**Hand-over after the visit to the cell-culture lab**

They shake samples in 15 mL conical tubes on an orbital shaker. Upright tubes mix poorly, so they want a magnetic rack that holds four capped tubes lying on their sides and sticks to the shaker platform without tools. We expect to sell 2,000 a year.

**What it must fit**
- Tubes: 120 mm long with cap, body 16 to 17 mm with a slight taper, cone over the last 22 mm. Caps are 11 mm long and up to 23.5 mm across.
- Platform: flat 3 mm steel, 235 x 290 mm, under a rubber mat of 1.5 to 2 mm. Four loaded racks must fit on it at once.

**What it must do**
- Stay put at 300 rpm on a 19 mm orbit (diameter), with at least three times the holding force needed.
- Weigh no more than 0.45 kg with four full tubes; the platform is rated for 2 kg.
- Take or release a tube for 40 N or less, and hold it against 3 N endwise.
- Let any tube be pulled out without the rack leaving the platform, and pressed in on a plain bench without the rack tipping.
- Come off the platform with 30 N or less at one edge. They set it down and lift it many times a day.

**Environment:** 4 to 70 °C, wiped with 70% ethanol. No autoclave, no bleach.

**Cost:** a middle-priced accessory. It should feel solid, but the lab will buy several at a time, so cost matters.

**Our side:** the usual set-up of a small laboratory-equipment maker. We have machining, sheet work, printing and assembly in house, and outside suppliers for mouldings, castings, pressings, springs, finishing, magnets and standard hardware.

# The design

**Hold hard, let go easily**

Shaking is the smaller load. At 300 rpm on a 9.5 mm radius the acceleration is 31.4² x 0.0095 = 9.4 m/s². A loaded rack of 0.39 kg then needs 0.39 x 9.4 = 3.7 N sideways, or 11 N with the factor of three. At a cautious friction of 0.5, 22 N on the mat is enough. The hands load the rack harder: up to 40 N on a tube and 30 N at an edge. The base has to resist the first and yield to the second.

Four racks on 235 x 290 mm give each one 117.5 x 145 mm. The tubes lie along the 145 mm, so the rows must share 117.5 mm.

**Four rows in 117.5 mm**

Each tube gets two holders, 59 mm apart, both on its straight wall. Equal rows 29 mm apart would leave only 12 mm between 17 mm tubes, too little for a finger. I space the rows 26, 35 and 26 mm instead. The total is the same, but the middle gap is now 18 mm, so on a rack standing alone every tube has one open side. Caps point left and right in turn, which puts a slim cone beside each cap.

The outer rows are 43.5 mm from the centre and a holder's foot reaches 12.5 mm further, to 56 mm. That gives a plate 114 mm square. With two plates touching, their outer rows are 27 mm apart, still more than the 26 mm inside a rack. That leaves only 10 mm for a finger, so on a full platform the racks should stand the spare 7 mm apart, which makes it 17 mm.

The plate is 2 mm aluminium 5052-H32, about 67 g. In steel it would be about 197 g, and the loaded rack would reach 520 g. One central screw holds it down, with a head 9.5 mm across. Lifting an edge with 30 N bends the plate hardest round that head: 6 x 30 x 57 / (2π x 4.75 x 2²) = 86 MPa, under half of yield. At 1.5 mm it would be 153 MPa.

**Springs that pass each other**

The holder must open past a 17 mm tube, close over it and keep pressing for years at up to 70 °C. A moulded acetal clip is the obvious candidate. To match the stiffness of a 0.4 mm steel strip it needs 0.4 x (206,000 / 2,600)^(1/3) = 1.7 mm of wall. It would creep under steady load when warm, and the thicker lips would collide with their neighbours on a 26 mm pitch. I choose spring steel strip, 7.5 x 0.4 mm.

A short jaw on a rigid foot would be too stiff, so the strip runs a long way round. From a flat pad the foot lifts at 10 degrees, turns through a loop at each end, comes back inward as a shoulder and only then rises into the jaw. About 101 mm of strip goes into a clip 25 mm wide. The jaw wraps 35 degrees below the tube's axis and 48 degrees above it, leaving a 6.7 mm throat. A 5 mm neck radius and a lip at 55 degrees lead the tube in without wedging.

Each loop is formed 6.5 degrees further than it sits, so the jaws keep pressing. The tube's axis lies 14.7 mm above the plate, which keeps a 23.5 mm cap 3 mm clear of it.

I estimate 19 N to pull a tube out at friction 0.2, and 25 N at 0.4. Pressing in takes up to 32 N at 0.4. Endwise grip on a 16 mm tube is about 3.5 N. Stiffness goes with thickness cubed, so 0.5 mm strip would take the 32 N to 62 N, and 0.3 mm would drop the grip to 1.5 N. The brief's two limits leave 0.4 mm.

The price is stress: about 860 MPa as the tube passes, by estimate, against roughly 1,400 MPa for a permanent set. The lips then pass the next clip's by only about 0.5 mm.

**One magnet, wide rim**

A bought pot magnet of 60 mm would hold the rack on the shaker but fail on the bench. Its rim ends at 30 mm and the outer tube is pressed 13.5 mm beyond it. The empty rack weighs 3 N, so it tips at 3 x 30 / 13.5 = 6.7 N. The rim has to reach past 43.5 mm.

I therefore make a steel cup 90 mm across around a smaller ferrite ring, 60 x 32 x 8 mm, magnetised along its axis. The cup leads the flux from the ring's upper face to the rim, and the platform closes the circuit. A ring that filled the cup would weigh 200 g instead of 79 g and take the rack to about 485 g.

The cup is 8.5 mm deep inside, so the rim stands 0.5 mm proud of the brittle ferrite and takes each landing. Polyurethane fills the space between ring and wall, level with the magnet's face, so no trench round the ring collects dirt.

A boss 2 mm high carries the plate and keeps the rivets' rolled ends off the cup. One M5 x 12 stainless screw clamps the two. Its lock nut sits inside the magnet's bore and bears on steel only, and the screw ends 2 mm above the rim. The plate also has six spare 4.5 mm holes, which the cup leaves open.

I estimate the pull at 53 N through a 1.5 mm mat and 43 N through 2 mm. Ferrite loses about 0.2% of its flux per degree, so at 70 °C the lower figure falls to about 35 N.

**Making and joining**

At 2,000 a year the plate is laser cut, deburred and powder coated, with no tooling. The 16,000 clips justify a multi-slide tool. They are pierced and formed from annealed strip, then hardened, tempered to 47 HRC, phosphated and lacquered; acid plating could make steel that hard brittle. The cup is drawn and embossed from 1.5 mm DC01 in one stroke, then zinc plated. Turning it from bar would cut away over four fifths of the metal.

The ring, screw, nut and rivets are bought. Two 2.5 mm semi-tubular rivets hold each clip and keep it square to its tube.

Clips go on the plate first. Their rivets slip in from the side under the jaws, and a horn anvil backs the heads while the ends are rolled over. Separately, the ring is glued into the cup and potted. The base then goes under the plate, the screw down through both, and the nut on from below.

**Against the brief**

- Four racks on the platform: met. Two plates take 228 of 235 mm; two rows of tubes, 123 mm each as laid, take 246 of 290 mm.
- Mass: met, 0.39 kg against 0.45 kg. Four racks put 1.56 kg on a platform rated for 2 kg.
- Tubes and caps: they fit by size, with 3 mm under the widest cap and 2.75 mm from clip to cone; grip across 16 to 17 mm is to be tested.
- Staying put: to be tested. On a 2 mm mat at 70 °C, 0.5 x (35 + 3.8) = 19 N, five times the need.
- Tube force, 40 N: to be tested; estimate 16 to 32 N.
- Endwise hold, 3 N: to be tested; estimate 3.5 N, a thin margin.
- Release at an edge, 30 N: to be tested. With the 3.8 N weight, (53 + 3.8) x 45 / 102 = 25 N, and about 27 N at 4 °C.
- Tube out before the rack lifts: missed at the far end of the range. An outer tube lifts the rack at 57 x 45 / 88.5 = 29 N on a 1.5 mm mat, but at 24 N on 2 mm and about 20 N when that is hot. A sticky tube needs 25 N. There the user would have to free one clip at a time or steady the plate. A stronger magnet would use up the release limit, so before release the jaws must wrap less far over the tube, until a sticky one comes out below the 20 N that lifts a hot rack and the endwise hold still passes its test. Each degree less also moves the lips out by nearly 0.2 mm a side, towards neighbours that they clear by only 0.5 mm, so the lips have to be shortened with it. The model has neither change yet: its jaws still wrap 48 degrees above the tube's axis.
- Pressing in on a bench: to be tested. A straight push midway between an outer tube's clips falls 1.5 mm inside the rim and cannot tip the rack, but a slanting one may. A push straight over a corner clip tips the empty rack at 3 x 45 / 7.6 = 18 N; the clip needs an estimated 8 to 16 N, a thin margin. Jaws that wrap less will ease both cases; how much slant they then allow has to be worked out.
- 4 to 70 °C and ethanol: to be tested on lacquer, glue and potting.
- Set down and lifted many times a day: to be tested by repeated landings and lifts. Each tube pressed in or pulled out also takes its clips to about 860 MPa, so they need a fatigue test too.
- Cost: not costed. Tools and piece prices for clip and cup have to be quoted before release.

One weakness is left for the shop: nothing in the cup centres the ring, so gluing needs a fixture.

design.py (build123d, millimetres) builds the pieces and their assembly, and ends with product, the parts list, where each made piece names the folder of its shop programs. Its other words: bodies: what moves as one, the first standing still; joins: how the copies of a body hold; joints: a tree, each at 0 in the pose drawn; after: joints that move first; holds_by: the pair that keeps a setting, or hand, or load; loose: taken away before the rest moves; flexible: thin and springy; order: each copy with the way it comes from, and how far; show: about six seconds of the product at work; set: formed after fitting; comes_out: pulls right out; prop: only held or worked on; bends: pressed aside as the other moves; in_place: wound, tied or threaded where it sits; yearly: how many are made in a year; spec: the ratings, loads, sizes and flows of such a product; turn: leaves its place by turning; fills: oil, gas, sand, potting or vacuum in a vessel, not drawn.

FILE: design.py
"""Magnetic horizontal rack for four 15 mL conical tubes, for an orbital shaker."""
from math import cos, pi, radians, sin

from build123d import *


# Plate
PLATE = 114
PLATE_T = 2
CORNER_CUT, CORNER_R = 12, 20  # each corner is cut back on an arc
SPARE_D, SPARE_SPAN, SPARE_PITCH = 4.5, 95, 30
SCREW_HOLE = 5.5
RIVET_HOLE = 2.8  # 2.7 once coated
RIVET_PITCH = 7.5  # two rivets keep each clip square to its tube
CLIP_SPAN = 59
INNER_ROW, ROW_PITCH = 17.5, 26
ROWS = [INNER_ROW + ROW_PITCH, INNER_ROW, -INNER_ROW, -INNER_ROW - ROW_PITCH]
CLIP_PLACES = [(x, y) for y in ROWS for x in (-CLIP_SPAN / 2, CLIP_SPAN / 2)]
RIVET_PLACES = [(x, y + side * RIVET_PITCH / 2) for x, y in CLIP_PLACES for side in (-1, 1)]

# Spring steel clip, hardened and tempered after forming, drawn as it sits on the thin end of a tube; the thick end spreads each jaw 0.3 more
# A pad, then each side a ramp, loop, shoulder, waist, jaw, neck, lip and curl
CLIP_W, CLIP_FOOT = 7.5, 25
CLIP_T, CLIP_HOLE = 0.4, 2.6
PAD, RAMP_RISE = 12, 10  # the foot lifts off the plate beside its pad, so that it springs too
CLIP_BORE = 16.2  # sprung seat for the standard 15 mL conical tube, whose wall tapers from 16.9
LOOP_R, BEND_R, JAW_R = 2.2, 1.8, (CLIP_BORE + CLIP_T) / 2  # at the middle of the strip
SHOULDER_RISE = 25  # degrees over the level
JAW_BELOW = 35  # degrees of wrap under the tube's axis, where the waists stop the tube
JAW_ABOVE = 48  # degrees of wrap over it, to the throat between the necks
NECK_R, LIP_RISE = 5, 55  # a wide neck and a steep lip lead the tube in without wedging
LINK, LIP = 0.5, 4.5  # flats beside the jaw and after the curl, and along the slope of the lip
LIP_CORNER = 1  # spares gloves
PRELOAD = 6.5  # degrees that each loop is formed further than it sits

# Magnetic base: its rim reaches past the outer rows and stays inside the spare holes
CUP_D, CUP_H, CUP_T, CUP_R = 90, 10, 1.5, 3
BOSS_D, BOSS_TOP_D, BOSS_H = 31, 24, 2  # carries the plate, with the rivets' ends clear of the cup
MAGNET_D, MAGNET_BORE, MAGNET_T, MAGNET_EDGE = 60, 32, 8, 0.8

# Fasteners
SCREW_D, SCREW_L, HEAD_D, HEAD_H = 5, 12, 9.5, 3.7  # ISO 7045
NUT_AF, NUT_HEX, NUT_H = 8, 4.7, 6.2  # ISO 7040 as stocked; the screw stands over two pitches past it

# Semi-tubular rivet as set: head on the clip, end rolled over under the plate
RIVET_D, RIVET_HEAD, RIVET_CROWN = 2.5, 4.5, 0.8
RIVET_BORE, RIVET_ROLL = 1.75, 3.8
RIVET_GRIP = PLATE_T + CLIP_T

# The load: standard 15 mL conical tube with screw cap
TUBE_L, TUBE_D, CONE_L, CONE_D, TIP_D = 120, 16.9, 22, 16.2, 5  # standard length, top and cone; one taper for all makes
TUBE_WALL = 1
THREAD_D, THREAD_PITCH, THREAD_L = 19, 3, 6
CAP_D, CAP_TOP_D, CAP_H, CAP_GROOVES = 22.5, 21.5, 11, 72
CAP_T = 1
TUBE_POSES = [(-1, 5, 0), (1, 2, 55), (-1, 2, 80), (1, 2, 55)]  # a row: the cap's side, shift along x, roll

# The shaker's steel platform and its rubber mat: of their 235 x 290, the patch under the plate
PLATFORM_T, MAT_T = 3, 1.5
MAT_DENT = 0.03  # the magnet draws the cup's rim so far into the rubber

# Worked out
CUP_Z = PLATFORM_T + MAT_T - MAT_DENT
BOSS_TOP = CUP_H + BOSS_H
PLATE_Z = CUP_Z + BOSS_TOP
PLATE_TOP = PLATE_Z + PLATE_T
MAGNET_Z = CUP_Z + CUP_H - CUP_T - MAGNET_T
RIM_Z = TUBE_L - CAP_T
lift, rise, below = radians(RAMP_RISE), radians(SHOULDER_RISE), radians(JAW_BELOW)
loop_y = (CLIP_FOOT - CLIP_T) / 2 - LOOP_R
RAMP = (loop_y + (LOOP_R - BEND_R) * sin(lift) - PAD / 2) / cos(lift)
loop_z = CLIP_T / 2 + BEND_R + (LOOP_R - BEND_R) * cos(lift) + RAMP * sin(lift)
waist_y = (JAW_R + BEND_R) * cos(below) - LINK * sin(below)
waist_drop = (JAW_R + BEND_R) * sin(below) + LINK * cos(below)
SHOULDER = (loop_y + (LOOP_R + BEND_R) * sin(rise) - waist_y) / cos(rise)
AXIS_Z = PLATE_TOP + loop_z + (LOOP_R + BEND_R) * cos(rise) + SHOULDER * sin(rise) + waist_drop
CLIP_BENDS = [  # from the pad's middle outward: flat before the bend, angle, radius
    (PAD / 2, RAMP_RISE, BEND_R),
    (RAMP, 180 - RAMP_RISE - SHOULDER_RISE, LOOP_R),
    (SHOULDER, SHOULDER_RISE - JAW_BELOW - 90, BEND_R),
    (LINK, JAW_BELOW + JAW_ABOVE, JAW_R),
    (LINK, LIP_RISE - JAW_ABOVE - 90, NECK_R),
    (LIP, -LIP_RISE, BEND_R),
]
ON_FLOOR = (Align.CENTER, Align.CENTER, Align.MIN)


def make_plate():
    edge, cut = PLATE / 2, PLATE / 2 - CORNER_CUT
    with BuildPart() as plate:
        with BuildSketch():
            with BuildLine():
                Polyline((0, edge), (0, 0), (edge, 0), (edge, cut))
                RadiusArc((edge, cut), (cut, edge), -CORNER_R)
                Line((cut, edge), (0, edge))
            make_face()
            mirror(about=Plane.YZ)
            mirror(about=Plane.XZ)
        extrude(amount=PLATE_T)
        Hole(SCREW_HOLE / 2)
        with GridLocations(SPARE_SPAN, SPARE_PITCH, 2, 3):
            Hole(SPARE_D / 2)
        with Locations(RIVET_PLACES):
            Hole(RIVET_HOLE / 2)
    return plate.part


def make_clip():
    with BuildPart() as clip:
        with BuildSketch(Plane.YZ):
            with BuildLine():
                end, heading = (0, CLIP_T / 2), 0
                for flat, angle, radius in CLIP_BENDS:
                    run = PolarLine(end, flat, heading)
                    end, heading = JernArc(run @ 1, run % 1, radius, angle) @ 1, heading + angle
                PolarLine(end, LINK, heading)
            trace(line_width=CLIP_T)
            mirror(about=Plane.YZ)
        extrude(amount=CLIP_W / 2, both=True)
        fillet(clip.edges().filter_by(lambda edge: abs(edge.length - CLIP_T) < 0.01).group_by(Axis.Z)[-1], LIP_CORNER)
        with GridLocations(0, RIVET_PITCH, 1, 2):
            Cylinder(CLIP_HOLE / 2, CLIP_T, align=ON_FLOOR, mode=Mode.SUBTRACT)
    return clip.part


def cup_outside():
    with BuildPart() as outside:
        with BuildSketch(Plane.XZ) as section:
            Polygon((0, 0), (CUP_D / 2, 0), (CUP_D / 2, CUP_H), (BOSS_D / 2, CUP_H), (BOSS_TOP_D / 2, BOSS_TOP), (0, BOSS_TOP), align=None)
            fillet(section.vertices().filter_by(lambda corner: corner.X > 0 and corner.Y > 0), CUP_R + CUP_T)
        revolve(axis=Axis.Z)
    return outside.part


def make_cup():
    """Mouth down. Its rim is the outer pole and stands on the shaker's mat, just proud of the magnet."""
    with BuildPart() as cup:
        add(cup_outside())
        offset(amount=-CUP_T, openings=cup.faces().sort_by(Axis.Z)[0])
        Hole(SCREW_HOLE / 2)
    return cup.part


def make_magnet():
    with BuildPart() as magnet:
        Cylinder(MAGNET_D / 2, MAGNET_T, align=ON_FLOOR)
        Hole(MAGNET_BORE / 2)
        chamfer(magnet.edges().filter_by(GeomType.CIRCLE), MAGNET_EDGE)
    return magnet.part


def make_potting():
    # Fills the cup round the magnet, level with its face, so that the underside wipes clean
    with BuildPart() as potting:
        Cylinder(CUP_D / 2 - CUP_T, MAGNET_T, align=ON_FLOOR)
        fillet(potting.edges().sort_by(Axis.Z)[-1], CUP_R)
        Hole(MAGNET_D / 2 - MAGNET_EDGE)
        add(make_magnet(), mode=Mode.SUBTRACT)
    return potting.part


def make_screw():
    with BuildPart() as screw:
        with BuildSketch(Plane.XZ):
            with BuildLine():
                Polyline((0, HEAD_H), (0, -SCREW_L), (SCREW_D / 2 - 0.6, -SCREW_L), (SCREW_D / 2, 0.6 - SCREW_L),
                         (SCREW_D / 2, 0), (HEAD_D / 2, 0), (HEAD_D / 2, HEAD_H / 2))
                TangentArc((0, HEAD_H), (HEAD_D / 2, HEAD_H / 2), tangent=(1, 0))
            make_face()
        revolve(axis=Axis.Z)
        for plane in (Plane.XZ, Plane.YZ):  # cross recess
            with BuildSketch(plane):
                Polygon((-2.6, HEAD_H), (-0.8, 0.8), (0.8, 0.8), (2.6, HEAD_H), align=None)
            extrude(amount=0.6, both=True, mode=Mode.SUBTRACT)
    return screw.part


def make_nut():
    with BuildPart() as nut:
        with BuildSketch():
            RegularPolygon(NUT_AF / 2, 6, major_radius=False)
        extrude(amount=NUT_HEX)
        Cylinder(NUT_AF / 2 - 0.25, NUT_H, align=ON_FLOOR)  # collar round the nylon ring
        Hole(SCREW_D / 2)
    return nut.part


def make_rivet():
    bore, back, curl = RIVET_BORE / 2, -RIVET_GRIP, (RIVET_ROLL - RIVET_BORE) / 4
    with BuildPart() as rivet:
        with BuildSketch(Plane.XZ):
            with BuildLine():
                Polyline((RIVET_HEAD / 2, RIVET_CROWN / 4), (RIVET_HEAD / 2, 0), (RIVET_D / 2, 0), (RIVET_D / 2, back), (RIVET_ROLL / 2, back))
                RadiusArc((RIVET_ROLL / 2, back), (bore, back), curl)
                Polyline((bore, back), (0, back + curl), (0, RIVET_CROWN))
                TangentArc((0, RIVET_CROWN), (RIVET_HEAD / 2, RIVET_CROWN / 4), tangent=(1, 0))
            make_face()
        revolve(axis=Axis.Z)
    return rivet.part


def mark_height(ml):
    """Where so many mL stand in the upright tube."""
    tip, low, top = (d / 2 - TUBE_WALL for d in (TIP_D, CONE_D, TUBE_D))
    in_cone = pi / 3 * (CONE_L - TUBE_WALL) * (tip**2 + tip * low + low**2)
    slope = (top - low) / (RIM_Z - THREAD_L - CONE_L)
    return CONE_L + ((low**3 + 3 * slope * (1000 * ml - in_cone) / pi) ** (1 / 3) - low) / slope


def make_tube():
    neck = RIM_Z - THREAD_L
    with BuildPart() as tube:
        with BuildSketch(Plane.XZ) as wall:
            Polygon((0, 0), (TIP_D / 2, 0), (CONE_D / 2, CONE_L), (TUBE_D / 2, neck), (THREAD_D / 2, neck),
                    (THREAD_D / 2, RIM_Z), (TUBE_D / 2 - TUBE_WALL, RIM_Z), (TUBE_D / 2 - TUBE_WALL, neck),
                    (CONE_D / 2 - TUBE_WALL, CONE_L), (TIP_D / 2 - TUBE_WALL, TUBE_WALL), (0, TUBE_WALL), align=None)
            fillet(wall.vertices().group_by(Axis.Y)[0].sort_by(Axis.X)[-1], 1.8)
        revolve(axis=Axis.Z)
        ticks = []
        for half_ml in range(4, 29):
            z, arc = mark_height(half_ml / 2), 55 if half_ml % 2 else 80
            radius = (CONE_D + (TUBE_D - CONE_D) * (z - CONE_L) / (neck - CONE_L)) / 2
            with BuildSketch(Plane.XZ.rotated((0, 0, -arc / 2)), mode=Mode.PRIVATE) as tick:
                with Locations((radius, z)):
                    Rectangle(0.4, 0.5)
            ticks.append(revolve(tick.sketch, Axis.Z, arc, mode=Mode.PRIVATE))
        add(ticks, mode=Mode.SUBTRACT)
    return tube.part


def make_cap():
    """Mouth on z = 0. Its ceiling seals on the tube's rim."""
    with BuildPart() as cap:
        Cone(CAP_D / 2, CAP_TOP_D / 2, CAP_H, align=ON_FLOOR)
        fillet(cap.edges().sort_by(Axis.Z)[-1], 0.8)
        Cylinder(THREAD_D / 2, CAP_H - CAP_T, align=ON_FLOOR, mode=Mode.SUBTRACT)
        with BuildSketch(Plane.XZ, mode=Mode.PRIVATE) as groove:
            Polygon((CAP_D / 2 - 0.3, 1), (CAP_D / 2, 1), (CAP_D / 2, CAP_H), (CAP_TOP_D / 2 - 0.25, CAP_H), align=None)
        cutter = extrude(groove.sketch, amount=0.2, both=True, mode=Mode.PRIVATE)
        with PolarLocations(0, CAP_GROOVES):
            add(cutter, mode=Mode.SUBTRACT)
    return cap.part


def make_platform():
    with BuildPart() as platform:
        with BuildSketch():
            RectangleRounded(PLATE, PLATE, CORNER_R)
        extrude(amount=PLATFORM_T)
    return platform.part


def make_mat():
    with BuildPart() as mat:
        with BuildSketch():
            RectangleRounded(PLATE, PLATE, CORNER_R)
        extrude(amount=MAT_T)
    return mat.part


def tube_place(row):
    side, shift, roll = TUBE_POSES[row]
    return Pos(shift - side * TUBE_L / 2, ROWS[row], AXIS_Z) * Rot(Y=90 * side) * Rot(Z=90 + 90 * side + roll)


if __name__ == "__main__":
    clip, rivet, tube, cap = make_clip(), make_rivet(), make_tube(), make_cap()
    assembly = Compound(children=[
        Location((0, 0, PLATE_Z)) * make_plate(),  # Plate-1
        *[Location((x, y, PLATE_TOP)) * clip for x, y in CLIP_PLACES],  # Clip
        *[Location((x, y, PLATE_TOP + CLIP_T)) * rivet for x, y in RIVET_PLACES],  # Rivet
        Location((0, 0, CUP_Z)) * make_cup(),  # Cup-1
        Location((0, 0, MAGNET_Z)) * make_magnet(),  # Magnet-1
        Location((0, 0, MAGNET_Z)) * make_potting(),  # Potting-1
        Location((0, 0, PLATE_TOP), (0, 0, 35)) * make_screw(),  # Screw-1
        Location((0, 0, PLATE_Z - CUP_T), (180, 0, 0)) * make_nut(),  # Lock nut-1
        *[tube_place(row) * tube for row in range(len(ROWS))],  # Tube
        *[tube_place(row) * Location((0, 0, TUBE_L - CAP_H)) * cap for row in range(len(ROWS))],  # Cap
        Location((0, 0, 0)) * make_platform(),  # Platform-1
        Location((0, 0, PLATFORM_T)) * make_mat(),  # Mat-1
    ])

TUBES = range(1, len(ROWS) + 1)
CLIPS = range(1, len(CLIP_PLACES) + 1)
RIVETS = range(1, len(RIVET_PLACES) + 1)
GRIPS = [[f"Clip-{n}", f"Tube-{(n + 1) // 2}"] for n in CLIPS]
RIM_ON_MAT = ["Cup-1", "Mat-1"]
LIFT = 27  # from the seat until the tube is clear of the lips
TILT, SLIP = 17, (PLATE - CUP_D) / 2  # the rack tips over the far side of its rim, or slips on the mat
UNSCREWED = 360 * THREAD_L / THREAD_PITCH
UP, DOWN = [0, 0, 1], [0, 0, -1]


def cap_middle(n):
    side, shift, _ = TUBE_POSES[n - 1]
    return [shift + side * (TUBE_L - CAP_H) / 2, ROWS[n - 1], AXIS_Z]


def thread(male, top):
    return [{"male": male, "d": THREAD_D, "pitch": THREAD_PITCH, "from": [0, 0, top - THREAD_L], "to": [0, 0, top]}]


PLATFORM = "steel shaker platform with rubber mat"
ON_CAP = {"joint": "cap 4", "grip": "Cap-4", "at": cap_middle(4), "hold": "Tube-4", "by": [["Cap-4", "Tube-4"]],
          "source": "usual torques of 15 mL screw caps"}
ON_TUBE = {"joint": "tube 4", "grip": "Tube-4", "at": [0, ROWS[-1], AXIS_Z], "hold": "Plate-1", "by": GRIPS[-2:], "source": "worked"}
PLATE_EDGE = [0, -PLATE / 2, PLATE_Z + PLATE_T / 2]
ON_PLATE = {"grip": "Plate-1", "at": PLATE_EDGE, "source": "worked"}
ON_MAGNET = {**ON_PLATE, "hold": "Platform-1", "by": ["Magnet-1"]}

product = {
    "name": "Magnetic horizontal tube rack, 4 x 15 mL",
    "yearly": 2000,
    "pieces": {
        "Plate": {"folder": "plate", "material": "aluminium 5052-H32", "finish": "#c3c7bc paint"},
        "Clip": {"folder": "clip", "material": "spring steel", "finish": "black paint", "flexible": True},
        "Cup": {"folder": "cup", "material": "steel DC01", "finish": "zinc steel"},
        "Magnet": {"bought": "ferrite ring magnet 60 x 32 x 8, magnetised along", "material": "hard ferrite",
                   "finish": "blackened grey ferrite", "grams": 79.3},
        "Potting": {"folder": "potting", "material": "cast polyurethane", "finish": "grey plastic"},
        "Screw": {"bought": "ISO7045 M5x12", "finish": "stainless steel"},
        "Lock nut": {"bought": "ISO7040 M5"},
        "Rivet": {"bought": "semi-tubular rivet 2.5 x 4, oval head, steel, grips 2.5", "material": "zinc steel",
                  "finish": "black zinc steel", "grams": 0.18, "set": True},
        "Tube": {"bought": "conical centrifuge tube 15 mL", "material": "PP medical", "finish": "clear", "grams": 5,
                 "prop": True, "threads": thread(True, RIM_Z)},
        "Cap": {"bought": "screw cap for 15 mL conical tube", "material": "HDPE", "finish": "#3464ee plastic", "grams": 1.3,
                "prop": True, "threads": thread(False, CAP_H - CAP_T)},
        "Platform": {"bought": PLATFORM, "material": "steel DC01", "finish": "zinc steel", "grams": 298, "prop": True},
        "Mat": {"bought": PLATFORM, "material": "rubber", "finish": "white plastic", "grams": 23, "prop": True},
    },
    "bodies": {"shaker": ["Platform-1", "Mat-1"],
               "rack": ["Plate-1", "Cup-1", "Magnet-1", "Potting-1", "Screw-1", "Lock nut-1",
                        *[f"Clip-{n}" for n in CLIPS], *[f"Rivet-{n}" for n in RIVETS]],
               **{f"tube {n}": [f"Tube-{n}"] for n in TUBES}, **{f"cap {n}": [f"Cap-{n}"] for n in TUBES}},
    "joins": [["Magnet-1", "Cup-1", "glue"], ["Potting-1", "Cup-1", "glue"], ["Potting-1", "Magnet-1", "glue"],
              *[[f"Rivet-{n}", "Plate-1", "stake"] for n in RIVETS]],
    "joints": [
        {"name": "rack", "type": "turn-slide", "on": "shaker", "moves": "rack", "at": [0, CUP_D / 2, CUP_Z], "axis": [0, 1, 0],
         "about": [-1, 0, 0], "range": {"slide": [0, SLIP], "turn": [0, TILT]}, "loose": True, "holds_by": RIM_ON_MAT},
        *[{"name": f"tube {n}", "type": "slide", "on": "rack", "moves": f"tube {n}", "at": [0, ROWS[n - 1], AXIS_Z], "axis": UP,
           "range": [0, LIFT], "loose": True, "holds_by": GRIPS[2 * n - 1]} for n in TUBES],
        *[{"name": f"cap {n}", "type": "screw", "on": f"tube {n}", "moves": f"cap {n}", "at": cap_middle(n),
           "axis": [TUBE_POSES[n - 1][0], 0, 0], "pitch": THREAD_PITCH, "range": [0, UNSCREWED], "comes_out": True,
           "after": {f"tube {n}": LIFT}} for n in TUBES],
    ],
    "bends": GRIPS,
    "order": [
        {"put": ["Plate-1"]},
        {"put": [f"Clip-{n}" for n in CLIPS], "from": UP, "travel": 10},
        {"put": [f"Rivet-{n}" for n in RIVETS], "path": [[0, 0, 4.5], [CLIP_W, 0, 0]]},  # in from the side, under the waists
        {"group": "base", "steps": [{"put": ["Cup-1"]}, {"put": ["Magnet-1"], "from": DOWN, "travel": 15},
                                    {"put": ["Potting-1"], "in_place": "poured"}]},
        {"put": ["@base"], "from": DOWN, "travel": 10},
        {"put": ["Screw-1"], "from": UP, "travel": 40},
        {"put": ["Lock nut-1"], "from": DOWN, "travel": 15},
        *[step for n in TUBES for step in (
            {"group": f"sample {n}", "steps": [{"put": [f"Tube-{n}"]},
                                               {"put": [f"Cap-{n}"], "from": [TUBE_POSES[n - 1][0], 0, 0], "travel": 15}]},
            {"put": [f"@sample {n}"], "from": UP, "travel": 35})],
        {"put": ["Platform-1", "Mat-1"], "from": DOWN, "travel": 15},
    ],
    "show": [{"move": {"tube 4": LIFT}, "seconds": 1.5}, {"move": {"cap 4": UNSCREWED}, "seconds": 1.5},
             {"move": {"cap 4": 0}, "seconds": 1.5}, {"move": {"tube 4": 0}, "seconds": 1.5}],
    # Each tube at its rated fill
    "fills": [{"in": f"Tube-{n}", "of": "water", "litres": 0.015} for n in TUBES],
    "spec": {
        "size": [None, PLATE, None], "grams": 390,
        "mates": [["Tube-1", "tube 15"]],  # the jaws take it by spring, and are no standard rigid hole
        "wetted": ["Tube-1", "Cap-1"], "meets": ["water", "ethanol"], "range_c": [4, 70], "rpm": 300,
        "loads": [{"on": "Plate-1", "newtons": 30, "way": UP, "at": PLATE_EDGE}],
        "acts": [
            {"act": "screw cap close", "from": UNSCREWED, "to": 0, **ON_CAP,
             "curve": [[UNSCREWED, 10], [60, 20], [30, 120], [0, 400]]},
            {"act": "spring clamp: press the tube in", "from": LIFT, "to": 0, **ON_TUBE,
             "curve": [[LIFT, 0], [24, 0], [23, 6], [21, 8], [18.5, 19], [14, 14], [10, 7], [7, 0], [3, -8], [0.5, -9], [0, 0]]},
            {"act": "lift: carry the loaded rack", "mate": "bench", **ON_PLATE, "curve": [[0, 0], [1, 3.8], [50, 3.8]]},
            {"act": "set the rack on the platform", "joint": "rack.turn", "from": TILT, "to": 0, **ON_MAGNET,
             "curve": [[TILT, -2.7], [8.5, -5], [3.5, -11], [1.5, -17], [0, -25]]},
            # A light nudge only shears the mat; past the first rise the rack slips
            {"act": "nudge the rack to check its hold", "joint": "rack.slide", "from": 0, "to": 1, **ON_MAGNET,
             "by": ["Magnet-1", RIM_ON_MAT], "curve": [[0, 0], [0.1, 40], [1, 40]]},
            {"act": "tilt the rack off the platform", "joint": "rack.turn", "from": 0, "to": TILT, **ON_MAGNET,
             "curve": [[0, 0], [0.1, 25], [1.5, 17], [3.5, 11], [8.5, 5], [TILT, 2.7]]},
            {"act": "spring clamp: pull the tube out", "from": 0, "to": LIFT, **ON_TUBE,
             "curve": [[0, 0], [0.5, 17], [2, 19], [5, 15], [9, 6], [12, 0], [18.5, -7.5], [21, -3], [24, 0], [LIFT, 0.2]]},
            {"act": "screw cap open", "from": 0, "to": UNSCREWED, **ON_CAP,
             "curve": [[0, 200], [30, 70], [60, 20], [UNSCREWED, 10]]},
        ],
    },
}
